## Background
Precast plants cast wall and floor panels on three rows of fixed moulds. Concrete arrives by truck in an aisle beside the rows, and carrying it in ties up the hall crane. A builder of precast machinery wants to sell these plants a gantry concrete spreader with a lifting bucket. It fetches its own concrete from the aisle and spreads it over all three rows. Sales should reach 12 a year.

The builder is a steel fabricator and crane maker. It has no foundry and can't machine a welded part longer than 4.5 m.

## Goals
- Carry 4.8 t in the bucket and 4.8 t in the hopper. Hold at least 1.2 m³ and 2 m³.
- Fill the bucket with its rim no higher than 2.5 m, swinging no more than 50 mm either way.
- Lay 10 m³/h over a width of 10 m, in lanes no wider than 200 mm that start and stop singly.
- Travel along the hall at 25 m/min.
- Show the concrete left in the hopper to within 50 kg.
- After a stop or power failure, nothing travels and no concrete falls.
- One person washes it out daily from the floor, without tools.
- Give a fitter a way up to the spreader, railed against falls, with the machine dead meanwhile.

## Constraints
Heights count from the rail foot.
- Existing rails: 38 kg/m, 134 mm high, head 68 mm wide, centres 13.5 m apart. At most 150 kN per wheel.
- Pass over moulds 1.3 m high. Stay below 7 m. Park in a bay 5.5 m long.
- The filling point lies 1.45 m outside the right rail. Nothing may reach more than 3.5 m outside it.
- Supply: 380 V three-phase, 40 kW, from a shrouded four-pole line beside the left rail, 4.05 m up.
- Wet concrete, cement dust and hose water everywhere.
- Works cost: €150,000.

## Design

## What the concrete and the hall ask for
At 2.4 t/m³, 4.8 t is the hopper's 2 m³. I expect an empty machine of about 22 t, with 3.5 t each in the spreader and in the trolley with its bucket. Three cases govern:

- the loaded trolley (8.3 t) at mid-span
- the same trolley over the aisle, with the loaded spreader at the right
- a power cut with everything full

## Getting concrete from 2.5 m up to the moulds

| Choice | Taken | Weighed against | What settles it |
|---|---|---|---|
| Layout | Bucket trolley above, spreader carriage below | One hopper filled directly in the aisle | Between 1.3 m moulds and a 2.5 m rim there is 1.2 m. The metering head takes 0.6 m, so 2 m³ would need 3.3 m² of nearly flat floor, and stiff concrete won't slide off that |
| Metering | Eight screws, 170 mm apart | One roller with slide gates | Each screw starts alone; gates would have to cut a falling curtain of concrete |
| Hoisting | Two 3.2 t chain hoists | One rope winch, built here | Catalogue hoists hold both bucket ends and serve the cost aim |
| Gantry wheels | Four of 400 mm | Eight on balance beams | 150 kN / (400 × 56 mm) = 6.7 N/mm², near the 7 usual for a hardened 42CrMo tread |

## A frame the bucket can pass through
The raised bucket travels between the upper girders, so no tie may join them at the right legs. A saddle joins the girders at the left, and a tie closes them at the trolley's right stop.

**Upper girders** are I-sections, 390 deep with 250 × 20 flanges. Each carries 41 kN. On simple supports 12.8 m apart, with the two wheels 2.13 m apart, the moment is 110 kNm plus 26 kNm of own weight. That gives 136 kNm / 1.98 × 10⁶ mm³ = 69 MPa, and about 21 mm of sag under the trolley.

**Lower beams** are boxes, 710 × 300. The spreader's 41 kN sags them about 6 mm. The upper section would sag 23 mm here, and the outlets would sink with it.

**Legs** are 10 mm plate boxes, 210 wide at the foot and 895 at the head, where the frame bends most. They lean inward from the 3.72 m wheelbase to the girders. The lower beams rest on their knees.

## Living with long welds that can't be machined
The end carriages, 4.3 m long, fit the 4.5 m limit, and their bearing seats are bored in line after welding. Girders and lower beams are too long. Their tracks stay as welded, so:

- front trolley and carriage wheels have 54 mm treads on the 50 mm track, and rear ones 64 mm, so the gauge may stray
- cross shafts have elastic pin couplings

On the floor, guide rollers grip the left rail to keep the gantry square, with 1 mm of play each side.

Trolley and carriage share wheels, bearing units and gearmotors, which also serves the cost.

## Drives against their loads

| Axis | Needs | Has |
|---|---|---|
| Gantry, 31.6 t | 1% rolling + 0.1 m/s²: 6.3 kN | 2 × 1 kNm / 0.2 m = 10 kN |
| Trolley, carriage, 8.3 t each | 2% rolling + 0.1 m/s²: 2.5 kN | 4 kN |
| Lift | (1.2 + 4.8) t = 59 kN | 62.8 kN |
| Bucket gate | Friction on two loaded shells, estimated at 1.5 kNm; to be tested | 2 × 7.7 kN × 0.198 m = 3.0 kNm shut; half that fully open, when the concrete has gone |
| Wash floor | 32 kN of concrete × 0.38 m = 12 kNm | 2 × 14.7 kN × 0.78 m = 22.9 kNm |
| Screws | Depends on the mix; to be tested | 370 Nm each |
| Agitator | Depends on the mix; to be tested | 1.7 kNm |

Each trolley or carriage wheel has two UCF209 units, which see about 12 kN against a static rating near 20 kN.

## Bucket, mast and hopper
The bucket's clamshell halves are geared together, so they open evenly over the hopper. An 80 mm mast on the bucket slides in a tube on the trolley. Fully lowered, its bushes are 238 mm apart with 0.5 mm of radial play each, so the foot can stray 1.0 / 238 × 2580 = 11 mm before the mast bends. The mast stands loosely in the bucket's foot, so a tilt doesn't bend it.

The hopper stands on four load cells. An agitator feeds the screws. These are held only at the drive end, which leaves the outlets free of bearings. Their 50 mm cores reach 755 mm past the front bearing, so about 1.9 kN sideways at the tip closes the 5 mm gap to the outlet. Flaps shut the outlets.

The trough's floor drops 40° for washing. It moves only while its button is held, so a stop doesn't close it on anyone. The flaps and bucket gate do shut at a stop, so a way to keep hands out of them during washing has to be worked out before release.

## Materials and processes for twelve a year

| Family | Material | Process and what it asks |
|---|---|---|
| Frame, hopper, bucket | S355 plate and tube | Laser cut, folded, welded; 10 mm lands for fillets |
| Guards, walkway deck, cabinets | S235 sheet | Laser cut, folded; shapes open enough for the press brake |
| Axles, small wheels, screw shafts | 42CrMo4 | Turned, keyed |
| Housings, cartridges | C45 | Turned; each seat is reached from an open end |
| Travel gears, their pinions, gate gears | C45, 42CrMo4, S355 | Hobbed, all module 6 |
| Mast bushes | Acetal | Turned; needs no grease in the dust |

Nothing made here needs a mould or a casting. Hoists, gearmotors, cylinders, bearings, gantry wheels and switchgear are bought.

## Power across moving joints
The hall line feeds the main cabinet behind the rear beam. From there an energy chain serves the carriage, a conductor bar inside the rear girder serves the trolley, and a spring reel serves the bucket. Hopper and bucket each have their own hydraulic pack, so no hose crosses a travelling joint.

Stop buttons on the legs, walkway and bucket drop two contactors in series, which sets the brakes. A 2 l accumulator on each pack then shuts the gates. Between 100 and 60 bar it gives 2 × (55/60 − 55/100) = 0.7 l if the gas stays warm, but less than 0.5 l if it expands quickly. The flaps need 0.4 l and the bucket gate 0.45 l, so closing without power has to be tested.

## Putting it up and keeping it running
1. Set the end carriages on the rails and bolt on the legs.
2. Lower the beams onto the knees, weld in their ties and fit the walkway.
3. Set down the spreader, then bolt on the girder frame.
4. Lower the trolley with its bucket.
5. Lay cables, prove the limits, load-test and calibrate.

Gantry wheel sets come out downward once the end carriage is jacked up and their bearing housings are off.

The walkway is railed on both sides. Its inner railing has no gate, as a gate would open onto a drop whenever the spreader stands elsewhere. The posts pass through the deck and are welded to the brackets, 30 mm outside the path of the carriage's tow arm. That leaves 0.60 m for walking, and 0.52 m at two of the three stop buttons. The third is at the landing, where the deck is 0.55 m wide. There the leg closes the inner side, and a folded guard fills the 170 mm beside it.

## Check against the brief

| Target | Verdict |
|---|---|
| 4.8 t in bucket and hopper | Load test to come; the two hoists together have 6% in hand |
| 1.2 m³ and 2 m³ | Met: 1.35 and 2.4 m³ brimful. But 2.4 m³ weighs 5.8 t, so the load cells must halt filling at 4.8 t; that limit isn't in the model yet |
| Rim at 2.5 m | Met: 2.26 m |
| Swing of 50 mm | To be tested; 11 mm is guide play |
| 10 m³/h | To be tested; full flights at 36 rpm give 25 m³/h, so 40% filling is enough |
| 10 m width, 200 mm lanes | Met: 11.1 m, 170 mm |
| 25 m/min | Met: 29 m/min |
| Hopper reading to 50 kg | To be tested at calibration |
| Safe after stop or power cut | To be tested |
| Daily wash by one person | To be tested |
| Railed way up, machine dead | Partly missed: the ladder gate stops the machine and the walkway is railed on both sides, but most of the spreader is out of reach from it |
| 150 kN per wheel | About 24.4 t on the two right wheels, 120 kN each if they share it equally; to be weighed |
| Moulds 1.3 m, headroom 7 m, bay 5.5 m | Met with the wash floor shut: 1.51, 6.30 and 4.72 m. Dropped, the floor hangs to 1.09 m, so its end switch must also lock gantry and carriage travel; so far it locks only screws and agitator |
| Filling point; 3.5 m outside the rail | Met: trolley centre reaches 1.55 m, girders end at 3.12 m |
| 380 V, 40 kW | Met: the hoists never run while gantry or trolley travels, so at most 28 kW of motors run at once and draw about 35 kW |
| Rails 13.5 m apart, head 68 mm; hall line 4.05 m up | Met: wheels 13.5 m apart with 90 mm between flanges; collector 4.05 m up |
| Wet concrete, dust, hose water | Not shown: conductor bar and mains collector are IP23, which doesn't cover a hose jet, and two cabinets draw air through filters. These need jet-proof types or shields before release |
| €150,000 | Not costed; shared running gear, catalogue hoists and plate welding serve it |

The weak spots are the fitter's reach to the spreader and the thin hoist reserve. From the walkway he gets to the carriage's outer rear bearings and rear load cells, within 0.4 m of the railing, but not to the inner bearings behind the side beam, nor to the spreader's cabinet, 0.9 m away, nor to the screw and agitator drives. A safe stand for work on these has to be worked out. The model below doesn't have one yet, and the machine can't be released without it. The cabinet and mast also put an estimated 0.15 t more on the right hoist, which takes most of its 0.2 t reserve. A brimful bucket weighs only about 4.4 t in all, so most of the rating's margin is there for concrete that cakes on.

design.py (build123d, millimetres) builds the pieces and their assembly, and ends with product, the parts list, where each made piece names the folder of its shop programs. Its other words: bodies: what moves as one, the first standing still; joins: how the copies of a body hold; joints: a tree, each at 0 in the pose drawn; stops: copies that meet at the end of a range; loops: pins that close a linkage; couples: gears, screws, belts and cables; cables: drawn only; order: each copy with the way it comes from, and how far; show: about six seconds of the product at work; stands: false if it is held, hung or bolted down; mounted: what a wall, door or bench holds; carries: the load of its use; yearly: how many are made in a year; spec: the ratings, loads, sizes and flows of such a product; drives: what moves each axis; tools: tool points with their payload. Part 1 of 6:

FILE: design.py
"""Gantry concrete spreader with a lifting bucket. x runs along the girders, y along the floor rails."""
import math
from collections import defaultdict, namedtuple

from build123d import *


X, Y, Z = Vector(1, 0, 0), Vector(0, 1, 0), Vector(0, 0, 1)
BOTH = (-1, 1)
EDGE = 1  # lead-in chamfer of turned pieces
LAND = 10  # room for a fillet weld
SLIP = 0.3  # a hole is this much wider than the bar that is welded into it
VENT = 10  # hole in each closed section
RUN_OUT = 2  # pitches of plain hole under a blind thread
NIPPLE, NIPPLE_L = 6, 8  # thread of the grease nipples, DIN 71412
PITCH = {4: 0.7, 5: 0.8, 6: 1, 8: 1.25, 10: 1.5, 12: 1.75, 14: 2, 16: 2, 20: 2.5, 24: 3}
CLEAR = {4: 4.5, 5: 5.5, 6: 7, 8: 9, 10: 11, 12: 13.5, 14: 15.5, 16: 17.5, 20: 22, 24: 26}
KEYS = {35: (10, 8, 5, 3.3), 40: (12, 8, 5, 3.3), 55: (16, 10, 6, 4.3), 70: (20, 12, 7.5, 4.9), 95: (25, 14, 9, 5.4)}  # DIN 6885: width, height, depth in shaft, depth in hub
Key = namedtuple("Key", "d length at")

# Floor rails, 38 kg/m: a short stretch of the hall's runway, which is much longer; its clips and floor anchors are left out
RAIL_X, RAIL_H, RAIL_FOOT, RAIL_HEAD, RAIL_WEB = 6750, 134, 114, 68, 13
RAIL_LENGTH = 18000
STOP_W, STOP_L, STOP_H, STOP_T = 200, 360, 380, 20

# End carriages
WHEEL_D, WHEEL_Y, WHEEL_HUB = 400, 1860, 70
AXLE_Z = RAIL_H + WHEEL_D / 2
SILL_END, SILL_Z0, SILL_Z1, SILL_IN, SILL_T, SILL_W = 2110, 180, 515, 105, 15, 270
SILL_OUT, SILL_TOP = SILL_IN + SILL_T, SILL_Z1 + SILL_T
SILL_BOTTOM_L, SILL_BOTTOM_T, SILL_DIAPHRAGMS = 3200, 10, (-1550, -1300, 0, 1300, 1550)
BIG_BUFFER, BUFFER_Z, BUFFER_SEAT = 125, 290, 50  # the seat keeps the buffer's whole stroke ahead of the guide rollers
HOUSING_D, HOUSING_PCD, HOUSING_FLANGE, HOUSING_BOLTS, SEAT_RING_D = 190, 228, 16, 4, 275
AXLE_SLOT = 108  # the seats are open below, so that a wheel set is pressed on the bench and changed as one
BEARING_AT, BEARING_W, SEAL_AT = 106, 40, 88  # 22218
MODULE, GEAR_TEETH, PINION_TEETH, GEAR_W, GEAR_AT, BACKLASH = 6, 70, 40, 70, 170, 0.4
PINION_W, PINION_AT = 80, 165  # as long as the geared motor's shaft end, 40 x 80
GEAR_CENTRES, PINION_LEAN = MODULE * (GEAR_TEETH + PINION_TEETH) / 2, 35
TO_PINION = Vector(0, -math.sin(math.radians(PINION_LEAN)), math.cos(math.radians(PINION_LEAN)))
PINION = Vector(0, -WHEEL_Y, AXLE_Z) + TO_PINION * GEAR_CENTRES
DRIVE_PCD, DRIVE_SPIGOT, DRIVE_TOP = 165, 130, 750  # IEC flange 200
WHEEL_KEY, GEAR_KEY = Key(95, 110, 0), Key(70, 63, GEAR_AT + 34)
GUARD = [(-1612, 100), (-1612, 420), (-1958, 752), (-2192, 752), (-2192, 100)]
GUARD_BAND = [(y, max(z, 250)) for y, z in GUARD]  # band and pan are folded apart to clear the press brake
GUARD_PAN = [GUARD_BAND[0], GUARD[0], GUARD[-1], GUARD_BAND[-1]]
GUIDE_ROLLER_D, GUIDE_ROLLER_Y, SWEEP_Z = 62, SILL_END + STOP_T + 40, RAIL_H + 6
GUIDE_ROLLER_X = (RAIL_HEAD + GUIDE_ROLLER_D) / 2 + 1
GUARD_FROM, GUARD_TO, GUARD_T, GUARD_POSTS = 141, 275, 2, [(-2082, 218), (-1640, 218), (-1892, 584)]
GUARD_POST_D, GUARD_BACK_T = 25, 3
GUARD_POST = (SILL_OUT, (35, GUARD_FROM - GUARD_BACK_T), (GUARD_POST_D, GUARD_TO))
CLEAT, CLEAT_Z = 30, (190, 490)  # tapped bars for the sill's end plates
CLEAT_X, CLEAT_BOLTS = SILL_IN - CLEAT / 2, (230, 340, 450)
# A turned outline is its first z, then (diameter, z at which it ends) for each step.
GANTRY_AXLE = (-148, (90.02, -BEARING_AT), (104, -103), (130, -WHEEL_HUB), (95.08, WHEEL_HUB - 1), (90.02, 148), (85, GEAR_AT), (69.98, GEAR_AT + GEAR_W - 1))
GANTRY_SPACER = (WHEEL_HUB, (130, 103), (104, BEARING_AT)), (WHEEL_HUB, (90.2, BEARING_AT))
HOUSING = (SEAL_AT, (HOUSING_D - 0.12, SILL_OUT), (265, SILL_OUT + HOUSING_FLANGE), (HOUSING_D, 163))
HOUSING_SEAT = (SEAL_AT, (160, BEARING_AT + BEARING_W + 0.5), (144, 151), (110, 163))  # with end play for the welded sill
HOUSING_GREASE = [(Vector(HOUSING_D / 2, 0, 148), -X, 26)]

# Legs
LEG_X, LEG_FOOT_X, LEG_HEAD_X, LEG_T = 6860, 6650, 5965, 10
LEG_FOOT_Y, LEG_HEAD_Y, LEG_DEPTH, HEEL_Y, KNEE_Y = 1745, 1245, 225, 1300, 880
FOOT_T, FLANGE_T, KNEE_Z, HEAD_Z = 20, 25, 2030, 3835
FOOT_Z = SILL_TOP + FOOT_T
FOOT_HALF = [(135, 1250), (200, 1315), (200, 1640), (135, 1700), (135, 1760)]
FOOT_BOLTS = [(s * 162, y) for s in BOTH for y in (1360, 1480, 1600)]

# Lower beams
BEAM_Y, BEAM_END, BEAM_W, BEAM_H, BEAM_FLANGE, BEAM_WEB = 1020, 6950, 300, 710, 15, 8
BEAM_Z0 = KNEE_Z + 2 * FLANGE_T
BEAM_Z1, BEAM_SIDE = BEAM_Z0 + BEAM_H, BEAM_W / 2 - LAND
BEAM_HOLES, BEAM_HOLE_D, BEAM_HOLE_UP = (-5990, -1490, 1490, 5990), 60, 55
BAYS = [1232 * k for k in range(-5, 6)]  # a diaphragm stands behind each walkway bracket
BRACKETS = [*BAYS, 5300]
DIAPHRAGMS = [-6600, *BRACKETS, 6600]
LEDGE_X = 6230
LEDGE_BOLTS = [(x, BEAM_Y + dy) for x in (6275, 6905) for dy in (-90, 0, 90)]
TIE_W, TIE_H, TIE_T, LOW_TIE_X, LOW_TIE_Z = 200, 300, 8, 6760, 2340

# Upper girders
GIRDER_Y, GIRDER_X0, GIRDER_X1, GIRDER_W, GIRDER_H, GIRDER_FLANGE, GIRDER_WEB = 1125, -6860, 9860, 250, 390, 20, 12
GIRDER_Z0 = HEAD_Z + FLANGE_T
GIRDER_Z1, GIRDER_IN = GIRDER_Z0 + GIRDER_H, GIRDER_Y - GIRDER_WEB / 2
RIBS = [-5440 + 1545 * k for k in range(10)]
RIB_W, CAP_T, END_TIE_X = 105, 10, 9700
HEAD_BOLTS = [(6040 + 150 * k, GIRDER_Y + s * 72) for k in range(6) for s in BOTH]
SADDLE_X0, SADDLE_X1, SADDLE_Z, SADDLE_FLAT, SADDLE_Y, SADDLE_T = -6230, -5170, 3430, 350, 990, 6
SOCKET_WAYS = [(-x, y) for x, y in HEAD_BOLTS if -x > SADDLE_X0 and y < GIRDER_Y]  # the bolts behind the saddle go in through the top flange
SPLICE_X, SPLICE_W, SPLICE_H = RIBS[4], 135, 310
TRACK_W, TRACK_H, TRACK_STOP, TRACK_STOP_H = 50, 30, 100, 130
BUS_Y, BUS_X0, BUS_X1, BUS_H = 945, -3600, 8650, 70  # the conductor bar hangs slot down inside the rear girder, away from the walkway
BUS_BRACKETS = [BUS_X0 + 50 + 2025 * k for k in range(7)]

# Walkway: for service only, and railed on both sides and its ends. Its gate drops the main contactors until they are reset from the floor
WALK_Z, WALK_Y, WALK_X0, WALK_X1, WALK_T, LANDING_X, LANDING_Y = 2540, 2020, -7030, 6190, 6, -6190, 1465
BRACKET_W, BRACKET_H, DOUBLER_T = 60, 80, 10
LANDING_BEARERS, TOE_H, TOE_T = (-7000, -6560), 100, 3
POST, POST_WALL, POST_H, PANEL_W, PANEL_PITCH, PANELS, PANEL_X, BAR_D = 30, 3, 1160, 480, 600, 21, -6390, 16
BAR_HEIGHTS = (410, 740)
BAY, INNER_RAIL_Y = BAYS[1] - BAYS[0], 1395  # the inner railing clears the tow arm by 30
LONG_PANEL_W = BAY - BRACKET_W - POST  # its panels fit between the walkway's brackets
INNER_POSTS = [x + (BRACKET_W + POST) / 2 + w for x in BAYS[:-1] for w in (0, LONG_PANEL_W)]
LANDING_GUARD = [(WALK_X0 + 8, -45), (WALK_X0 + 8, 0), (-LEG_X - 12, 0), (-LEG_X - 12, -45)]
LADDER_X, LADDER_W, LADDER_L, LADDER_LEAN, RUNG_PITCH, RUNG_D, STILE_W, STILE_T = -6770, 440, 2130, 8, 280, 25, 60, 10
TRAY_W, TRAY_H, TRAY_L, TRAYS, TRAY_Z, CHAIN_X = 150, 60, 3000, 4, 2300, 300
RUNGS = [RUNG_PITCH * k for k in range(1, 8)]
GATE_POST, GATE_POST_H, WICKET_H, WICKET_T, WICKET_Z, WICKET_HINGES = 40, POST_H + POST, 560, 10, 3360, (-200, 200)
WALK_STOPS, WALK_STOP_Z = (0, 23, 41), 3480  # the railing posts that carry a stop button
RAIL_DUCT, RAIL_DUCT_X, RAIL_DUCT_Z = (60, 120, 2), (850, 5070), 3090
CHANNEL_W, CHANNEL_H, CHANNEL_L, GLIDE = 70, 130, 2000, 50  # the energy chain glides in a channel, on itself and then on a bar
CHANNELS = [CHAIN_X + s * (100 + CHANNEL_L * (k + 0.5)) for s, count in zip(BOTH, (3, 2)) for k in range(count)]
HINGE_AXIS, HINGE_LEAF, HINGE_SCREWS, DOOR_SWING = 6, 3, [(-30, s * 15) for s in BOTH], 90  # corner hinges of gate and doors

# Running gear of trolley and carriage; z is measured from their axles
ROLLER_D, ROLLER_HALF, BUFFER = 200, 45, 80
SIDE_HALF, SIDE_WEB, SIDE_Z0, SIDE_Z1, SIDE_T, SMALL_BUFFER_Z = 85, 15, -90, 125, 10, -35
SIDE_TOP = SIDE_Z1 + SIDE_T
CROSS_W, CROSS_H, CROSS_OFF, ARM_UP = 100, 150, 160, 125
Unit = namedtuple("Unit", "bore square bolts screw hole foot boss high race")
UCF209, UCF212 = Unit(45, 137, 105, 14, 16, 16, 108, 52, 68), Unit(60, 175, 143, 16, 19, 20, 138, 68, 88)
JOURNAL_END = SIDE_HALF + UCF209.high
ROLLER = (-ROLLER_HALF, (230, -27), (ROLLER_D, 27), (230, ROLLER_HALF)), (-ROLLER_HALF, (55, ROLLER_HALF))
FLOATING_ROLLER = (-ROLLER_HALF, (230, -32), (ROLLER_D, 32), (230, ROLLER_HALF)), ROLLER[1]  # the rear wheels let the gauge stray
AXLE_BODY = (-JOURNAL_END - 3, (45.03, -SIDE_HALF - 2), (65, -ROLLER_HALF), (55.06, ROLLER_HALF - 1))
GEARBOX_AT, GEARBOX_HALF, HUB_L, SHORT_HUB_AT = 255, 80, 60, 150
LONG_HUB_AT = GEARBOX_AT + GEARBOX_HALF
IDLE_AXLE = (*AXLE_BODY, (45.03, JOURNAL_END + 3))
DRIVEN_AXLE = (*AXLE_BODY, (45.03, SHORT_HUB_AT), (35.05, SHORT_HUB_AT + HUB_L - 2))
MOTOR_AXLE = (*AXLE_BODY, (45.03, GEARBOX_AT - GEARBOX_HALF), (39.98, LONG_HUB_AT), (35.05, LONG_HUB_AT + HUB_L - 2))
ROLLER_KEY, GEARBOX_KEY = Key(55, 70, 0), Key(40, 100, GEARBOX_AT)
SHORT_HUB_KEY, LONG_HUB_KEY = Key(35, 45, SHORT_HUB_AT + 29), Key(35, 45, LONG_HUB_AT + 29)
ROLLER_SPACER = (ROLLER_HALF, (62, SIDE_HALF + 2)), (ROLLER_HALF, (45.2, SIDE_HALF + 2))
COUPLING_D, COUPLING_T, COUPLING_PCD, CROSS_SHAFT_D = 136, 15, 108, 60
COUPLING_RIM, COUPLING_GAP, COUPLING_BUSH = 160, 5, (16, 28, 25)  # pin couplings with elastic bushes take up the welded frame's errors
ROLLER_SLOT = 68  # a wheel set goes in from below as one
WEB_COVER_X, WEB_COVER_Z, WEB_COVER_BOLTS = 570, 5, [(s * 62, 50 * k - 75) for s in BOTH for k in range(4)]
COUPLING_HUB = (0, (70, HUB_L - COUPLING_T), (COUPLING_D, HUB_L)), (0, (35, HUB_L))
SENSOR_Z, SENSOR_HOLES = 78, 90
# Each travel axis has two limit switches in line. The one that meets a flag first tells which end it is and drops the drive to a crawl;
# with both over the flag, travel that way is cut out ahead of the buffers. A dead switch or a cut lead reads as a flag
SWITCH, SWITCH_UP, SWITCH_DOWN, SWITCH_GAP, FLAG_L, FLAG_OVERRUN, FLAG_Y = 40, 30, 88, 10, 600, 50, 105
SWITCH_PITCH = 450
SWITCH_AT = {name: (last - SWITCH_PITCH, last) for name, last in (("Gantry", 1660), ("Trolley", -150), ("Carriage", 600))}
SWITCH_Z, SWITCH_OUT, FLOOR_FLAG_H = POST + SWITCH_GAP + SWITCH_DOWN - TRACK_H - ROLLER_D / 2, 4 + SWITCH / 2, 130
SILL_SWITCH_Z = FLOOR_FLAG_H + SWITCH_GAP + SWITCH_DOWN
FLAG_T = 6
FLOOR_FLAG = [(310, FLAG_T / 2), (200, FLAG_T / 2), (200, FLOOR_FLAG_H - FLAG_T / 2), (115, FLOOR_FLAG_H - FLAG_T / 2)]

# Trolley
PARKED = 660
OVER_AISLE = 7550  # from there to where the bucket is filled
TROLLEY_Z, TROLLEY_TRAVEL = GIRDER_Z1 + TRACK_H + ROLLER_D / 2, (-3340, 8400)
TROLLEY_ENDS, TROLLEY_AXLES = (-1262, 1112), (-1140, 990)
FRAME, FRAME_X, FRAME_TOP, TOP_RAIL_Z, MID_RAIL, MID_RAIL_Z, HOIST_BEAM = 150, 810, 5700, 5580, 120, 5095, 120
FRAME_FOOT, FRAME_IN, RAIL_TOP = TROLLEY_Z + SIDE_TOP, FRAME_X - FRAME / 2, TOP_RAIL_Z + FRAME / 2
END_BAR_X, END_BAR_Z, END_BAR_W, END_BAR_H, DUCT, DUCT_L, LEDGE_Z = 1087, 72, 50, 100, (40, 80, 3), 1560, 4645
# Mast and guide are cold-drawn tubes to EN 10305-1, and the mast runs in acetal bushes. It stands loosely in the bucket's foot,
# so that a tilt of the bucket doesn't bend it. The hoists' limit switches end the lift, with room to spare in the guide both ways
MAST_Y, MAST_D, MAST_BORE, MAST_PIN, MAST_PLUG, MAST_TOP = 400, 80, 66, 12, 70, 6220
GUIDE_D, GUIDE_BORE, GUIDE_Z0, GUIDE_PLAY, COLLAR_D, COLLAR_T, COLLAR_PCD = 100, 90, 3500, 1, 150, 12, 128
HOOK_X, HOOK_Z, HOIST_X, HOIST_Z, HOIST_PIN_Z, CHAIN_R, LIFT = 600, 4830, 520, 5340, 5530, 40, 2500
MAST_HEAD = (-MAST_PLUG, (MAST_BORE - 0.5, 0), (MAST_D, 10), (59.8, 59.5))
MAST_HEEL, TOE_HOLE = 16, 38
MAST_TOE = (-18, (TOE_HOLE - 2, 0), (50, 6), (MAST_D, MAST_HEEL), (MAST_BORE - 0.5, MAST_HEEL + MAST_PLUG))
HEAD_BUSH, MAST_LEAD = ((10, (GUIDE_BORE - GUIDE_PLAY, 60)), (10, (60, 60))), (GUIDE_BORE - GUIDE_PLAY - MAST_D) / 2
GUIDE_BUSH = (-8, (COLLAR_D, 0), (GUIDE_BORE - 0.6, 42)), (-8, (MAST_D + GUIDE_PLAY, 42))
TOP_BUSH = (0, (COLLAR_D, 20)), (0, (GUIDE_BORE - 0.4, 20))
LUG_T, LUG_GAP, PIN_D, BLOCK_TOP, HOIST_BELOW, HOIST_BACK, CONTAINER_BOLTS = 15, 42, 36, 250, 115, -90, (-35, 35)
LOAD_PIN = (-10, (50, 0), (PIN_D - 0.3, LUG_GAP + 2 * LUG_T + 0.5))
REEL_X, REEL_Y, REEL_Z, REEL_D, REEL_W = 1100, 480, 5660, 300, 160
REEL_BOLTS = [(-30, 0), (30, 0)]
HOIST_BOX_Y, HOIST_BOX_BOLTS = -50, 540
COLLECTOR_Z, COLLECTOR_H, COLLECTOR_BACK = GIRDER_Z1 - GIRDER_FLANGE - BUS_H, 70, 55
COLLECTOR_ARM = [(GIRDER_Y - SIDE_HALF, TROLLEY_Z), (BUS_Y - COLLECTOR_BACK - 5, TROLLEY_Z), (BUS_Y - COLLECTOR_BACK - 5, COLLECTOR_Z - COLLECTOR_H)]
COLLECTOR_BOLTS = [Vector(s * 35, -COLLECTOR_BACK, -40) for s in BOTH]
COLLECTOR_AT = Vector(0, BUS_Y, COLLECTOR_Z)

# Bucket
BUCKET_X, BUCKET_Y, RIM_Z, BELT_Z, NECK_Z, MOUTH_Z, BUCKET_FOOT, WALL = 650, 560, 4760, 4230, 3850, 3490, 3435, 6
NECK_X, NECK_T, MOUTH_Y, RIM_W, RIM_H, BELT, STRUT_X, STRUT_W, STAY_Z = 520, 10, 170, 60, 100, 50, 490, 70, 3580
CLAM_Z, CLAM_R, CLAM_TEETH, CLAM_LAP, GATE_SWING = 3700, 230, 27, 32, 60
CLAM_Y = MODULE * CLAM_TEETH / 2
CLAM_MEET = -math.degrees(math.asin((CLAM_Y - 0.05) / (CLAM_R + WALL)))
CLAM_GEAR_X, CHEEK_X, CHEEK_T, CLAM_LEVER, CLAM_LEVER_DIP = NECK_X + FLANGE_T + 1, 616, 12, 200, 40
CLAM_GEAR_W, CLAM_GEAR_L, CLAM_RIB_ANGLE = 50, CHEEK_X + CHEEK_T + 6 - CLAM_GEAR_X, 6
CLAM_GEAR = (0, (MODULE * (CLAM_TEETH + 2), CLAM_GEAR_W), (100, CLAM_GEAR_L)), (0, (70, CLAM_GEAR_L))
CLAM_BUSH_L = 40  # short bushes with 0.6 of play let the welded halves stray by half a degree
CLAM_SLEEVE = (-1, (59.4, CLAM_GEAR_L + 1), (84, CLAM_GEAR_L + 7)), (-1, (25, CLAM_GEAR_L + 7))
CASE_X, CASE_Y, CASE_H, CASE_T, PAN_W, PAN_SCREW_Z = 601, 200, 98, 5, 66, -55  # the case round each pair of gate gears
GEAR_HOOD = [(-CASE_Y, 15 - CASE_H), (-CASE_Y, CASE_H), (CASE_Y, CASE_H), (CASE_Y, 15 - CASE_H)]
GEAR_PAN = [(-CASE_Y - 4, -35), (-CASE_Y - 4, -CASE_H), (CASE_Y + 4, -CASE_H), (CASE_Y + 4, -35)]
RAM_Y, RAM_Z = 585, 4130
FLARE_PLAY, FLARE_W, FLARE_Z = 6, 95, (4080, 4340)  # four flared guides square the rising bucket and hold it by its struts
PANEL_Y, PANEL_Z, PANEL_T, PACK_Z = -170, 4490, 12, 3800
VIBRATOR_BOLTS, PACK_BOLTS = (90, 130), (150, 60)
PAST_COLLAR = 25  # the bucket's steel and hoses pass the guide's collar at this distance
GRIP_X, GRIP_Y, GRIP_T, GLAND = REEL_X - REEL_D / 2 + 17, REEL_Y - REEL_W / 2, 8, 25

# Spreader
CARRIAGE_Z, CARRIAGE_TRAVEL = BEAM_Z1 + TRACK_H + ROLLER_D / 2, (-5000, 5000)
CARRIAGE_ENDS, CARRIAGE_AXLES = (-1110, 1110), (-985, 985)
CELL_X, CELL_H, CELL_BOLTS, CELL_TOP_BOLTS, CELL_FOOT_T = 780, 80, [(-78, -46), (78, 46)], [(-82, 0), (82, 0)], 15
ARM_W, ARM_H, DECK_X, DECK_Y, GRID_T = 120, 150, 1275, 1080, 8
DECK_Z = CARRIAGE_Z + SIDE_TOP + CELL_H + CELL_FOOT_T + ARM_H
HOPPER_X, HOPPER_T, HOPPER_Y, SHOULDER_Z, THROAT_Z, THROAT, TROUGH_Z = 712, 8, 800, 2900, 2120, 280, 1610
HOPPER_OUT = HOPPER_X + HOPPER_T
STIFFENER_W, STIFFENER_H, STIFFENERS = 120, 80, {-1: (430,), 1: (460, 780)}  # up the front and rear slopes; the last carries the vibrator
HOPPER_LUG_X = 577
GRID_BOLTS = [(sx * 600, sy * 910) for sx in BOTH for sy in BOTH]
GRID_PITCH, GRID_ROWS = 260, 6
TOW_Y, TOW_Z, CHAIN_D, CHAIN_BOX_L, CHAIN_GLAND, BUSH_HOLE = 1290, 40, 56, 160, 30, 50
# The head
THROAT_Y, HEAD_FRONT, HEAD_BACK, HEAD_BOTTOM = -150, -480, 620, 1530
SCREWS = [170 * (k - 3.5) for k in range(8)]
SCREW_PITCH, SCREW_Z, SCREW_D, SCREW_LEAD, SCREW_TURNS = SCREWS[1] - SCREWS[0], 1700, 140, 110, 6
DRIVE_PLATE_Y, DRIVE_PLATE_T, DRIVE_PLATE_TOP, CARTRIDGE_D, CARTRIDGE_T, SCREW_PCD, MOTOR_UP = -460, 20, 1880, 108, 15, 130, 124
MOTOR_SPIGOT, MOTOR_RECESS = 110, 4  # IEC flange 160: spigot 110 x 3.5, bolt circle 130
SCREW_FACE = DRIVE_PLATE_Y - CARTRIDGE_T
CARTRIDGE_L = -THROAT - SCREW_FACE + WALL / 2
NOSE_D, NOSE_RING = 98, 10
NOSE_AT = CARTRIDGE_L - WALL - 0.8 * NOSE_RING  # squeezes the rubber ring by a fifth; ribs hold the drive plate at its distance from the trough
# Each screw runs in a 22208 and a 22210. Ahead of them, on a hardened sleeve: a seal, the drain, a seal, and grease that is purged into the trough through a narrow gap
SCREW_BEARING_W, FRONT_BEARING, SCREW_SEALS, SCREW_DRAIN, PURGE_AT = 23, 112, (137, 157), 151, 171
SLEEVE_AT = FRONT_BEARING + SCREW_BEARING_W
CARTRIDGE = ((0, (160, CARTRIDGE_T), (CARTRIDGE_D, NOSE_AT), (NOSE_D, CARTRIDGE_L)),
             (0, (MOTOR_SPIGOT, MOTOR_RECESS), (80, MOTOR_RECESS + SCREW_BEARING_W + 0.3), (72, FRONT_BEARING), (90, CARTRIDGE_L)))
CARTRIDGE_GREASE = [(Vector(-CARTRIDGE_D / 2, 0, z), X, 20) for z in (70, PURGE_AT)]
WEAR_SLEEVE = (SLEEVE_AT, (60, CARTRIDGE_L - 20), (89, CARTRIDGE_L)), (SLEEVE_AT, (50, CARTRIDGE_L))
SCREW_GEARBOX, SCREW_KEY = 130, Key(35, 90, -65)
SCREW_CORE_D, SCREW_CORE, SCREW_SPIGOT, SPIGOT_L = 50, (245, 890), 25, 30
SCREW_SHAFT = (1 - SCREW_GEARBOX, (34.98, MOTOR_RECESS), (40.01, MOTOR_RECESS + SCREW_BEARING_W), (46, FRONT_BEARING - 2), (50.02, CARTRIDGE_L), (58, CARTRIDGE_L + 10),
               (SCREW_CORE_D, SCREW_CORE[0] - 10), (38, SCREW_CORE[0]), (SCREW_SPIGOT - 0.2, SCREW_CORE[0] + SPIGOT_L))  # its groove is drawn without the weld that fills it
# The floor carries a half-round liner under each screw, flush with the outlet's bore. Two cylinders hold it against its stops, and drop it for the daily wash
LINER_R, LINER_T, LINER_HALF, DIVIDER_T = 75, 5, THROAT - WALL / 2 - 8, 10
DIVIDERS = [SCREWS[0] + SCREW_PITCH * (k - 0.5) for k in range(len(SCREWS) + 1)]
TROUGH_X = DIVIDERS[-1] + DIVIDER_T / 2
FLOOR_Z, FLOOR_T, FLOOR_X, FLOOR_Y, FLOOR_FOAM, FLOOR_BEAM_Y, FLOOR_SWING = TROUGH_Z - 8, 8, 773, THROAT + 15, 12, 230, 40
FLOOR_HINGE, FLOOR_PIN, FLOOR_ANCHOR, FLOOR_ARM_X, ANCHOR_W = (-380, 1630), (400, 1630), (450, 2450), 757, 50
FLOOR_STOP_W, FLOOR_STOP_H = 60, 90
FLOOR_SLEEVE = (0, (35.6, 19), (50, 25)), (0, (21, 25))
OUTLET_D, OUTLET_Y, HINGE_Y, HINGE_Z, HINGE_D, FLAP_T, FLAP_LEVER, GATE_RIB_T = 159, 440, 480, 1840, 25, 8, 100, 10
FLAP_HUB_L = SCREW_PITCH - GATE_RIB_T - 4
FLAP_HUB_D, FLAP_BUSH_D = 45, 32
FLAP_PIN = (HINGE_Y + FLAP_LEVER * math.cos(math.radians(GATE_SWING / 2)), HINGE_Z - FLAP_LEVER * math.sin(math.radians(GATE_SWING / 2)))
FLAP_RAM_Z, GATE_BAR, GATE_BAR_Z, VALVE_BOLTS = 2190, 80, 2275, (-680, 0, 680)
FLOOR_VALVE_X = 320  # its lower coil leaves the way to the next outlet cylinder's pin free
Ram = namedtuple("Ram", "outer rod barrel reach")
FLAP_RAM, CLAM_RAM, CLEVIS_PIN, CLEVIS_GAP, CLEVIS_L = Ram(40, 16, 240, 220), Ram(56, 25, 410, 310), 16, 13, 54
FLOOR_RAM = Ram(62, 25, 630, 750)
AGITATOR_Z, ROTOR_D, ROTOR_BORE, ROTOR_HALF, PADDLE_R, PADDLE_T, CROSS_BOLTS = 2000, 89, 49, 704, 210, 20, (630, 675)
SOCKET_D, SOCKET_DRILL, SOCKET_L = 55, 54.6, 110  # reamed for the stubs
BLADE_H, BLADE_T, BLADE_AT = 60, 12, 18
SEAL_PLATE_X = HOPPER_OUT + FLANGE_T
STUB_END, MIXER_HALF, MIXER_ARM = SEAL_PLATE_X + UCF212.high, 105, (240, 180)
MIXER_X = STUB_END + 7 + MIXER_HALF
IDLE_STUB = (600, (SOCKET_D - 0.04, ROTOR_HALF + 4), (60.03, STUB_END + 3))
DRIVE_STUB = (600, (SOCKET_D - 0.04, ROTOR_HALF + 4), (60.03, MIXER_X - MIXER_HALF), (54.98, MIXER_X + MIXER_HALF - 1))
MIXER_KEY = Key(55, 140, MIXER_X)
TORQUE_SPACER = (SEAL_PLATE_X, (70, MIXER_X - MIXER_HALF + 10)), (SEAL_PLATE_X, (22, MIXER_X - MIXER_HALF + 10))
TRUNK_BOLT, TRUNK_H, AGITATOR_SEAL, AGITATOR_SLEEVE, SEAL_PLATE, CROSS_HOLE, DRAIN = 680, 90, 85, 70, 200, 17, 5.5
SEAL_PLATE_GREASE = [(Vector(SEAL_PLATE / 2, 0, -6.5), -X, 59)]
HOPPER_PACK = Vector(-HOPPER_OUT - 12, -470, 2440)
ACCUMULATOR_AT = Vector(55, 0, 120)  # on the side of a power pack's valve block

# Cabinets: x across, y up
SHEET, LIP, BOARD_Z, ENTRY_Z, ENTRY_PITCH, LANE = 3, 32, 28, 68, 36, 42
FILTER, FILTER_Y, FILTER_Z, FILTER_SCREWS, FAN_DEPTH = 176, 115, 118, 196, 85
TAPPED_T, PLATE_RAIL, EARTH_Y, EARTH_Z, EARTH_LUG_T = 5, 20, 60, 190, 1.2
DOOR_PAD, DOOR_GAP, FOAM = (50, 12), 5, 8  # two latches draw the door onto its pads, with the foam squeezed by three eighths
PANEL_HOLE = 22.5  # IEC 60947-5-1
LATCH_SLOT, LATCH_BITE, LATCH_SCREWS = (-31, 21, -11, 11), 18, [(-45, y) for _, y in HINGE_SCREWS]  # a latch goes in from outside, and slides behind the lip
DEVICES = {"Main breaker": (105, 165, 90), "Main contactor": (75, 125, 130), "Power supply": (65, 125, 115), "PLC": (160, 100, 80),
           "Safety relay": (45, 100, 115), "Radio receiver": (150, 100, 60), "Branch breakers": (216, 90, 75), "Gantry inverter": (170, 320, 200), "Carriage inverter": (90, 190, 150),
           "Screw inverter": (190, 300, 170), "Starter bank": (660, 110, 110), "Remote IO": (150, 100, 75), "Motor starter": (90, 110, 110),
           "Weighing transmitter": (45, 100, 110), "Tilt sensor": (60, 60, 40), "Long terminal strip": (50, 490, 70), "Short terminal strip": (50, 170, 70)}


class Cabinet:
    """entries: cable diameters. rows: (piece, x, 1 above or -1 below the wiring lane). wires: (from, to, diameter), the terminal strip being 0."""

    def __init__(self, w, h, d, entries, strip, lane, rows, wires):
        self.w, self.h, self.d, self.entries, self.lane, self.wires = w, h, d, entries, lane, wires
        self.devices = [(strip, w / 2 - 130, 0)] + [(piece, x, lane + side * (LANE + DEVICES[piece][1] / 2)) for piece, x, side in rows]


MAIN = Cabinet(1300, 620, 380, (28, 28, 20, 14, 14, 8, 8, 8, 8, 8, 8, 10), "Long terminal strip", -105,
               [("Main breaker", 410, 1), ("Main contactor", 310, 1), ("Main contactor", 225, 1), ("Branch breakers", 70, 1), ("Gantry inverter", -150, 1),
                ("Safety relay", -280, 1), ("Power supply", -345, 1), ("PLC", -470, 1), ("Radio receiver", -445, -1)],
               [(3, 4, 14), (2, 3, 14), (4, 1, 6), (8, 9, 6), (9, 6, 6), (8, 5, 6), (7, 4, 6), (4, 5, 10),
                (0, 8, 8), (0, 1, 14), (8, 7, 6), (3, 6, 6), (0, 6, 6), (0, 5, 10), (0, 4, 14), (1, 2, 14), (6, 2, 6), (7, 6, 6), (5, 0, 6)])
SPREADER = Cabinet(1000, 700, 230, (28, 6, 6, 6, 6, 6, 6, 12, 14, 10, 10, 20, 12), "Long terminal strip", -110,
                   [("Screw inverter", 180, 1), ("Carriage inverter", -10, 1), ("Power supply", -110, 1), ("Remote IO", -225, 1), ("Starter bank", -60, -1), ("Weighing transmitter", -360, 1)],
                   [(0, 5, 14), (0, 1, 12), (1, 5, 12), (5, 0, 14), (4, 5, 6), (2, 5, 8), (5, 3, 6), (0, 2, 8), (4, 3, 6), (4, 2, 6), (4, 1, 6), (0, 4, 8), (0, 6, 6), (6, 4, 6)])
BUCKET = Cabinet(800, 500, 250, (16, 12, 10, 6), "Short terminal strip", -30,
                 [("Motor starter", 140, 1), ("Motor starter", 20, 1), ("Power supply", -90, 1), ("Remote IO", -230, 1), ("Tilt sensor", -100, -1)],
                 [(2, 4, 6), (4, 3, 6), (0, 3, 6), (0, 2, 8), (0, 1, 8), (5, 4, 6), (0, 4, 6), (1, 4, 6)])
CABINETS = {"Main": MAIN, "Spreader": SPREADER, "Local": BUCKET}
MAIN_X, MAIN_Y, HANGER_T, HANGER_W = 5700, 1590, 12, 50
SPREADER_BOX_Z = 2870
UNDER_MAIN = {"Aerial": (-445, 200), "Sounder": (-560, 280)}  # x and z in the main cabinet's floor
LOCAL_ISOLATOR = (170, 40)  # z and y in the side of the bucket's cabinet


# Features that the pieces share. Each works on the BuildPart that calls it.

def polar(r, angle, centre=(0, 0)):
    return centre[0] + r * math.cos(math.radians(angle)), centre[1] + r * math.sin(math.radians(angle))


def circle_of(pcd, count, start=45, centre=(0, 0)):
    return [polar(pcd / 2, start + 360 * k / count, centre) for k in range(count)]


def four(across, up, centre=(0, 0)):
    return [(centre[0] + a * across / 2, centre[1] + b * up / 2) for a, b in ((-1, -1), (1, -1), (1, 1), (-1, 1))]


def between(x0, x1, y0, y1):
    return [(x0, y0), (x1, y0), (x1, y1), (x0, y1)]


def plate(t, outline, corner=0, at=0, mode=Mode.ADD):
    """An outline, t thick about z = at."""
    with BuildSketch(Plane.XY.offset(at - t / 2), mode=Mode.PRIVATE) as sketch:
        Polygon(*outline, align=None)
        if corner:
            fillet(sketch.vertices(), corner)
    extrude(sketch.sketch, amount=t, dir=Z, mode=mode)


def holes(d, spots):
    with Locations(*spots):
        Hole(d / 2)


def sensor_holes(d, x=0, y=0):
    holes(d, [(x + s * SENSOR_HOLES / 2, y) for s in BOTH])


def rod(d, start, end, mode=Mode.ADD):
    run = Vector(end) - Vector(start)
    with Locations(Plane(start, z_dir=run)):
        Cylinder(d / 2, run.length, align=(Align.CENTER, Align.CENTER, Align.MIN), mode=mode)


def bore(d, start, end):
    rod(d, start, end, Mode.SUBTRACT)


def disc(d, z0, z1, inner=0):
    rod(d, (0, 0, z0), (0, 0, z1))
    if inner:
        bore(inner, (0, 0, z0), (0, 0, z1))


def block(x0, x1, y0, y1, z0, z1, mode=Mode.ADD):
    with Locations((x0, y0, z0)):
        Box(x1 - x0, y1 - y0, z1 - z0, align=Align.MIN, mode=mode)


def hollow_section(w, h, wall, length):
    """Cold-formed rectangular tube to EN 10219, along z about its middle."""
    with BuildSketch(Plane.XY.offset(-length / 2), mode=Mode.PRIVATE) as sketch:
        RectangleRounded(w, h, 2 * wall)
        RectangleRounded(w - 2 * wall, h - 2 * wall, wall, mode=Mode.SUBTRACT)
    extrude(sketch.sketch, amount=length)


def vented_section(w, h, wall, length):
    hollow_section(w, h, wall, length)
    bore(VENT, (0, 0, 0), (0, -h, 0))


def tapped_end(d, z, depth):
    """A blind thread on the z axis, from the face at z; a negative depth runs toward -z."""
    bore(d, (0, 0, z), (0, 0, z + depth))
    bore(d - PITCH[d], (0, 0, z), (0, 0, z + depth + math.copysign(RUN_OUT * PITCH[d], depth)))


def grease_ways(*ways):
    """Each is drilled from its mouth, and tapped there for a nipple."""
    for mouth, way, depth in ways:
        bore(NIPPLE, mouth, mouth + way * NIPPLE_L)
        bore(NIPPLE - PITCH[NIPPLE], mouth, mouth + way * depth)


def contour(steps, inside=False, lead=EDGE):
    """The (r, z) corners of a turned outline, with its lead-in chamfers."""
    z, rows, way, corners = steps[0], steps[1:], 1 if inside else -1, []
    for k, (d, end) in enumerate(rows):
        first, last = (not 0 <= j < len(rows) or way * (rows[j][0] - d) > 3 * EDGE for j in (k - 1, k + 1))
        corners += [(d / 2 + way * lead, z), (d / 2, z + lead)] if first else [(d / 2, z)]
        corners += [(d / 2, end - lead), (d / 2 + way * lead, end)] if last else [(d / 2, end)]
        z = end
    return corners


def turned(outside, inside=None, lead=EDGE):
    z0, z1 = outside[0], outside[-1][1]
    inner = contour(inside, True) if inside else [(0, z0), (0, z1)]
    if inside and inside[-1][1] < z1:
        d, floor = inside[-1]
        inner = [*inner[:-2], (d / 2, floor), (0, floor), (0, z1)]
    with BuildSketch(Plane.XZ, mode=Mode.PRIVATE) as sketch:
        Polygon(*contour(outside, lead=lead), *inner[::-1], align=None)
    revolve(sketch.sketch, Axis.Z)


def key_shape(key, mode=Mode.ADD):
    """A round-ended key on the +x side of its shaft, or its seat."""
    width, height, depth, _ = KEYS[key.d]
    with BuildSketch(Plane((key.d / 2 - depth, 0, key.at), x_dir=Z, z_dir=X), mode=Mode.PRIVATE) as sketch:
        SlotOverall(key.length, width)
    extrude(sketch.sketch, amount=height, mode=mode)


def keyseats(*keys):
    for key in keys:
        key_shape(key, Mode.SUBTRACT)


def keyway(d, z0, z1):
    width, _, _, depth = KEYS[d]
    block(0, d / 2 + depth, -width / 2, width / 2, z0, z1, Mode.SUBTRACT)


def tooth_gaps(count, z0, z1):
    """Involute teeth of 20 degrees, one of them on +x."""
    r = MODULE * count / 2
    base, root, tip = r * math.cos(math.radians(20)), r - 1.25 * MODULE, r + MODULE + 1
    roll = lambda radius: math.degrees(math.sqrt((radius / base) ** 2 - 1) - math.acos(base / radius))
    half = lambda radius: 90 / count + math.degrees(BACKLASH / 2 / r) + roll(max(radius, base)) - roll(r)
    low = max(base, root + 0.4 * MODULE)
    radii, floor = [low + (tip - low) * (k / 6) ** 1.5 for k in range(7)], 0.47 * half(low)
    with BuildSketch(mode=Mode.PRIVATE) as gap:
        with BuildLine():
            for s in BOTH:
                Spline(*[polar(radius, s * half(radius)) for radius in radii])
                ThreePointArc(polar(root, s * floor), polar(root + 0.12 * MODULE, s * 0.78 * half(low)), polar(low, s * half(low)))  # the hob's root fillet
            ThreePointArc(polar(root, -floor), (root, 0), polar(root, floor))
            ThreePointArc(polar(tip, -half(tip)), (tip, 0), polar(tip, half(tip)))
        make_face()
    gaps = [Pos(0, 0, z0) * Rot(0, 0, 360 * (k + 0.5) / count) * gap.sketch.face() for k in range(count)]
    extrude(gaps, amount=z1 - z0, dir=Z, mode=Mode.SUBTRACT)


def bend_radius(t):
    return 2.5 * t if t > 3 else 1.5 * t


def folded(path, t, width):
    """Sheet whose middle follows the path, bent at each corner; its width lies about z = 0."""
    with BuildSketch(Plane.XY.offset(-width / 2), mode=Mode.PRIVATE) as sketch:
        corners = [Vector(p) for p in path]
        lefts = [Z.cross(b - a).normalized() for a, b in zip(corners, corners[1:])]
        mitres = [(a + b) * (t / 2 / (1 + a.dot(b))) for a, b in zip([lefts[0], *lefts], [*lefts, lefts[-1]])]
        Polygon(*[p + m for p, m in zip(corners, mitres)], *[p - m for p, m in zip(corners, mitres)][::-1], align=None)
        for k in range(1, len(corners) - 1):
            inward = mitres[k] * math.copysign(1, lefts[k - 1].cross(lefts[k]).Z)
            for spot, radius in ((corners[k] + inward, bend_radius(t)), (corners[k] - inward, bend_radius(t) + t)):
                fillet(sketch.vertices().sort_by_distance(spot)[0], radius)
    extrude(sketch.sketch, amount=width, dir=Z)


def finned_motor(d, start, way, length, cowl):
    """A ribbed motor frame with the cowl over its fan and brake."""
    start = Vector(start)
    with BuildSketch(Plane(start, z_dir=way), mode=Mode.PRIVATE) as ribs:
        Circle(d / 2 - 12)
        with PolarLocations(d / 2 - 11, 12, start_angle=15):
            Rectangle(16, 6)
    extrude(ribs.sketch, amount=length - cowl)
    rod(d, start + way * (length - cowl), start + way * (length - 12))
    with Locations(Plane(start + way * (length - 6), z_dir=way)):
        Cone(d / 2, d / 2 - 12, 12)


# Runway

def make_floor_rail():
    half = [(RAIL_FOOT / 2, 0), (RAIL_FOOT / 2, 9), (RAIL_WEB / 2, 24), (RAIL_WEB / 2, 95), (RAIL_HEAD / 2, 104), (RAIL_HEAD / 2, RAIL_H - 6), (RAIL_HEAD / 2 - 6, RAIL_H)]
    with BuildPart() as rail:
        plate(RAIL_LENGTH, half + [(-x, y) for x, y in half[::-1]])
    return rail.part


def make_stop_base():
    with BuildPart() as base:
        plate(STOP_T, between(-STOP_W / 2 - 20, STOP_W / 2 + 20, 0, STOP_L))
        holes(CLEAR[24], four(150, 200, (0, 200)))
    return base.part


def make_stop_face():
    with BuildPart() as face:
        plate(STOP_T, between(-STOP_W / 2, STOP_W / 2, STOP_T, STOP_H))
    return face.part


def make_stop_gusset():
    with BuildPart() as gusset:
        plate(STOP_T, [(STOP_T, STOP_T), (STOP_L - 20, STOP_T), (STOP_L - 20, 50), (50, STOP_H - 20), (STOP_T, STOP_H - 20)])
    return gusset.part


def make_floor_flag():
    with BuildPart() as flag:
        folded(FLOOR_FLAG, FLAG_T, FLAG_L)
        for s in BOTH:
            anchor = Vector(FLOOR_FLAG[0][0] - 35, 0, s * FLAG_L / 3)
            bore(CLEAR[12], anchor, anchor + Y * FLAG_T)
    return flag.part


# End carriages

def make_sill_top():
    end = [*FOOT_HALF, (80, FOOT_HALF[-1][1]), (80, WHEEL_Y - 135)]
    side = [(x, -y) for x, y in end[::-1]] + end
    with BuildPart() as top:
        plate(SILL_T, side + [(-x, -y) for x, y in side])
        holes(CLEAR[24], [(x, s * y) for x, y in FOOT_BOLTS for s in BOTH])
    return top.part


def make_seat_ring(seat=HOUSING_D):
    """Welded into the web, and then bored in line with its fellow, measured from the drive's pilot; x up"""
    with BuildPart() as ring:
        disc(SEAT_RING_D, -SILL_T / 2, SILL_T / 2, seat)
        plate(SILL_T, between(-SEAT_RING_D, 0, -AXLE_SLOT / 2, AXLE_SLOT / 2), mode=Mode.SUBTRACT)
        holes(12, circle_of(HOUSING_PCD, HOUSING_BOLTS))
    return ring.part


def open_seats():
    for s in BOTH:
        holes(SEAT_RING_D + SLIP, [(s * WHEEL_Y, AXLE_Z)])
        plate(SILL_T, four(AXLE_SLOT, AXLE_Z, (s * WHEEL_Y, AXLE_Z / 2)), mode=Mode.SUBTRACT)


def make_sill_outer_web():
    with BuildPart() as web:
        plate(SILL_T, between(-SILL_END, SILL_END, SILL_Z0, SILL_Z1))
        open_seats()
        for y in SWITCH_AT["Gantry"]:
            sensor_holes(6, y, SILL_SWITCH_Z)
    return web.part


def make_sill_inner_web():
    y, z = PINION.Y, PINION.Z
    with BuildPart() as web:
        plate(SILL_T, [(-SILL_END, SILL_Z0), (SILL_END, SILL_Z0), (SILL_END, SILL_Z1), (y + 260, SILL_Z1), (y + 70, z + 110), (y - 110, z + 110), (y - 110, SILL_Z1), (-SILL_END, SILL_Z1)])
        open_seats()
        holes(DRIVE_SPIGOT + SLIP, [(y, z)])
        holes(CLEAR[10], circle_of(DRIVE_PCD, 4, centre=(y, z)))
    return web.part


def make_sill_diaphragm():
    with BuildPart() as diaphragm:
        plate(10, between(-SILL_IN, SILL_IN, SILL_Z0, SILL_Z1))
        holes(60, [(0, AXLE_Z)])
    return diaphragm.part


def make_sill_bottom():
    with BuildPart() as bottom:
        plate(SILL_BOTTOM_T, four(SILL_W, SILL_BOTTOM_L))
        plate(SILL_BOTTOM_T, four(SILL_W - 2 * SILL_OUT, SWITCH + 2 * LAND, (SILL_W / 2, SWITCH_AT["Gantry"][0])), 5, mode=Mode.SUBTRACT)  # round a limit switch
    return bottom.part


def make_sill_cleat():
    with BuildPart() as cleat:
        block(-CLEAT / 2, CLEAT / 2, -CLEAT / 2, CLEAT / 2, *CLEAT_Z)
        for z in CLEAT_BOLTS:
            bore(14, (0, -CLEAT, z), (0, CLEAT, z))
    return cleat.part


def make_sill_end():
    """Carries the buffer and sweeps the rail."""
    with BuildPart() as end:
        plate(STOP_T, between(-SILL_W / 2, SILL_W / 2, SWEEP_Z, SILL_Z1 - 15))
        holes(CLEAR[14], [(s * CLEAT_X, z) for s in BOTH for z in CLEAT_BOLTS])
    return end.part


def make_buffer_seat():
    with BuildPart() as seat:
        disc(BIG_BUFFER, 0, BUFFER_SEAT)
        tapped_end(16, BUFFER_SEAT, -24)
    return seat.part


def make_roller_bracket():
    with BuildPart() as bracket:
        plate(FLANGE_T, between(-110, 110, SILL_END + STOP_T, GUIDE_ROLLER_Y + 40))
        holes(24, [(s * GUIDE_ROLLER_X, GUIDE_ROLLER_Y) for s in BOTH])
    return bracket.part


def make_guide_roller_stud():
    with BuildPart() as stud:
        disc(44, -30.6, -29.9)
        disc(30, -29.9, -0.7)
        disc(44, -0.7, 0)
        disc(24, 0, 49.4)
    return stud.part


def make_guide_roller():
    with BuildPart() as roller:
        disc(GUIDE_ROLLER_D, -29.8, -0.8, 30.1)
    return roller.part


HOOD_T = 8
HOOD = [(WHEEL_Y - 90, FOOT_Z + 20), (SILL_END + STOP_T / 2, FOOT_Z + 20), (SILL_END + STOP_T / 2, SILL_Z1 - 15)]


def make_wheel_hood():
    with BuildPart() as hood:
        folded(HOOD, HOOD_T, 2 * SILL_OUT)
    return hood.part


def make_gantry_wheel():
    with BuildPart() as wheel:
        turned((-WHEEL_HUB, (160, -65), (WHEEL_D + 30, -45), (WHEEL_D, 45), (WHEEL_D + 30, 65), (160, WHEEL_HUB)), (-WHEEL_HUB, (95, WHEEL_HUB)))
        for s in BOTH:
            with BuildSketch(Plane.XY.offset(s * 20)):
                Circle(160)
                Circle(85, mode=Mode.SUBTRACT)
            extrude(amount=s * 50, mode=Mode.SUBTRACT)
        keyway(95, -WHEEL_HUB, WHEEL_HUB)
    return wheel.part


def make_gantry_drive_axle():
    with BuildPart() as axle:
        turned(GANTRY_AXLE)
        keyseats(WHEEL_KEY, GEAR_KEY)
        tapped_end(16, GANTRY_AXLE[-1][1], -32)
    return axle.part


def make_gantry_idle_axle():
    with BuildPart() as axle:
        turned(GANTRY_AXLE[:-2])
        keyseats(WHEEL_KEY)
    return axle.part


def make_gantry_spacer():
    with BuildPart() as spacer:
        turned(*GANTRY_SPACER)
    return spacer.part


def make_open_housing():
    """Bored through, so that a sleeve presses on the inner ring itself; two tapped holes jack it off. x up."""
    with BuildPart() as housing:
        turned(HOUSING, HOUSING_SEAT)
        holes(CLEAR[12], circle_of(HOUSING_PCD, HOUSING_BOLTS))
        holes(12, circle_of(HOUSING_PCD, 2, 90))
        grease_ways(*HOUSING_GREASE)
    return housing.part


def make_housing_cap():
    with BuildPart() as cap:
        disc(HOUSING_SEAT[-1][0], 0, 12)
    return cap.part


def make_travel_gear():
    with BuildPart() as gear:
        disc(MODULE * (GEAR_TEETH + 2), 0, GEAR_W, GEAR_KEY.d)
        tooth_gaps(GEAR_TEETH, 0, GEAR_W)
        keyway(GEAR_KEY.d, 0, GEAR_W)
    return gear.part


PINION_BORE = 40
PINION_BLANK = (0, (MODULE * (PINION_TEETH + 2), PINION_W)), (0, (PINION_BORE, PINION_W))


def make_travel_pinion():
    with BuildPart() as pinion:
        turned(*PINION_BLANK)
        tooth_gaps(PINION_TEETH, 0, PINION_W)
        keyway(PINION_BORE, 0, PINION_W)
    return pinion.part


WASHER_T = 8


def make_end_washer(d=55, screw=16):
    with BuildPart() as washer:
        disc(d, -WASHER_T / 2, WASHER_T / 2, CLEAR[screw])
    return washer.part


def make_large_end_washer():
    return make_end_washer(85)


def make_small_end_washer():
    return make_end_washer(46, 12)


def make_gantry_gearmotor():
    """Flange face at z = 0, motor along x. Its long hub has the output bearing right behind the pinion."""
    with BuildPart() as case:
        disc(200, -14, 0)
        disc(DRIVE_SPIGOT - 0.05, 0, 4)
        disc(120, 4, PINION_SEAT - 2)
        disc(170, -200, -14)
        plate(160, between(0, 190, -80, 80), 20, -SILL_IN)
        rod(200, (190, 0, -SILL_IN), (210, 0, -SILL_IN))
        finned_motor(200, (210, 0, -SILL_IN), X, DRIVE_TOP - 210, 230)
        block(330, 450, -55, 55, -255, -180)
        bore(50.1, (0, 0, PINION_SEAT), (0, 0, -170))
        bore(70.1, (0, 0, -39.9), (0, 0, -120.1))
        for x, y in circle_of(DRIVE_PCD, 4):
            bore(10, (x, y, 0), (x, y, -18))
        for s in BOTH:
            bore(5, (DRIVE_TOP, s * 42, -SILL_IN), (DRIVE_TOP - 10, s * 42, -SILL_IN))
    return case.part


PINION_SEAT = PINION_AT - SILL_IN
PINION_END = PINION_SEAT + PINION_W - 1


def make_gantry_output_shaft():
    with BuildPart() as shaft:
        turned((-169, (50, -120), (70, -40), (50, PINION_SEAT), (39.98, PINION_END)))
        key_shape(Key(PINION_BORE, 70, PINION_SEAT + 39))
        bore(16, (0, 0, PINION_END), (0, 0, PINION_END - 36))
    return shaft.part


def make_encoder():
    with BuildPart() as encoder:
        disc(100, 0, 4)
        disc(64, 4, 110)
        holes(CLEAR[5], [(0, s * 42) for s in BOTH])
    return encoder.part


def make_guard_band():
    with BuildPart() as band:
        folded(GUARD_BAND, GUARD_T, GUARD_TO - GUARD_FROM)
    return band.part


def make_guard_pan():
    with BuildPart() as pan:
        folded(GUARD_PAN, GUARD_T, GUARD_TO - GUARD_FROM)
    return pan.part


def guard_wall(t):
    with BuildSketch(Plane.XY.offset(-t / 2), mode=Mode.PRIVATE) as sketch:
        Polygon(*GUARD, align=None)
        offset(amount=5)
    extrude(sketch.sketch, amount=t, dir=Z)


def make_guard_cover():
    with BuildPart() as cover:
        guard_wall(GUARD_T)
        holes(CLEAR[10], GUARD_POSTS)
    return cover.part

def make_guard_back():
    with BuildPart() as back:
        guard_wall(GUARD_BACK_T)
        holes(GUARD_POST_D + SLIP, GUARD_POSTS)
        holes(270, [(-WHEEL_Y, AXLE_Z)])
        holes(200, [(PINION.Y, PINION.Z)])
    return back.part


def make_guard_post():
    with BuildPart() as post:
        turned(GUARD_POST)
        tapped_end(10, GUARD_TO, -24)
    return post.part


# Legs: the rear right one is described, the others are its mirror images of the same plates

def facing(axis, low, high):
    """The plane that faces along the axis and runs through two (reach, height) places."""
    across = Z.cross(axis)
    return Plane(axis * low[0] + Z * low[1], x_dir=across, z_dir=across.cross(axis * (high[0] - low[0]) + Z * (high[1] - low[1])))


def level(z):
    return Plane.XY.offset(z)


def fitted(middle, t, *bounds):
    """The outline of a square-cut plate about the plane middle, whose edges just meet the bounds, which face away from it."""
    lines = [(b.z_dir.dot(middle.x_dir), b.z_dir.dot(middle.y_dir), b.z_dir.dot(b.origin - middle.origin) - t / 2 * abs(b.z_dir.dot(middle.z_dir))) for b in bounds]
    return [((c * e - b * f) / (a * e - b * d), (a * f - c * d) / (a * e - b * d)) for (a, b, c), (d, e, f) in zip(lines, lines[1:] + lines[:1])]


FACE = facing(Y, (LEG_FOOT_Y, FOOT_Z), (LEG_HEAD_Y, HEAD_Z))
BACK = facing(Y, (LEG_FOOT_Y - LEG_DEPTH, FOOT_Z), (LEG_HEAD_Y - LEG_DEPTH, HEAD_Z))
SHIN = facing(Y, (HEEL_Y, FOOT_Z), (KNEE_Y, KNEE_Z))
OUTER = facing(X, (LEG_X, FOOT_Z), (LEG_X, HEAD_Z))
INNER = facing(X, (LEG_FOOT_X, FOOT_Z), (LEG_HEAD_X, HEAD_Z))
FACE_MID, OUTER_MID = FACE.offset(-LEG_T / 2), OUTER.offset(-LAND - LEG_T / 2)
BACK_MID, SHIN_MID, INNER_MID = (p.offset(LAND + LEG_T / 2) for p in (BACK, SHIN, INNER))
OUTER_WALL, INNER_WALL = OUTER.offset(-LAND - LEG_T), -INNER.offset(LAND + LEG_T)
BUTTON_X, BUTTON_UP = 6720, 850  # on the rear of each leg
CONDUIT_X, CONDUIT_W, CONDUIT_H, CONDUIT = 6808, 60, 40, (200, 1330)  # from and to, up the shin


def make_leg_face():
    with BuildPart() as face:
        plate(LEG_T, fitted(FACE_MID, LEG_T, -level(FOOT_Z), OUTER, level(HEAD_Z), -INNER))
    return face.part


def make_leg_outer_side(middle=OUTER_MID):
    with BuildPart() as side:
        plate(LEG_T, fitted(middle, LEG_T, -level(FOOT_Z), FACE.offset(-LEG_T), level(HEAD_Z), -BACK, level(KNEE_Z), -SHIN))
    return side.part


def make_leg_inner_side():
    return make_leg_outer_side(INNER_MID)


def make_leg_back():
    with BuildPart() as back:
        plate(LEG_T, fitted(BACK_MID, LEG_T, -level(KNEE_Z), OUTER_WALL, level(HEAD_Z), INNER_WALL))
    return back.part


def make_leg_shin():
    with BuildPart() as shin:
        plate(LEG_T, fitted(SHIN_MID, LEG_T, -level(FOOT_Z), OUTER_WALL, level(KNEE_Z), INNER_WALL))
        holes(12, [(-RAIL_X, 40)])  # vent and drain
    return shin.part
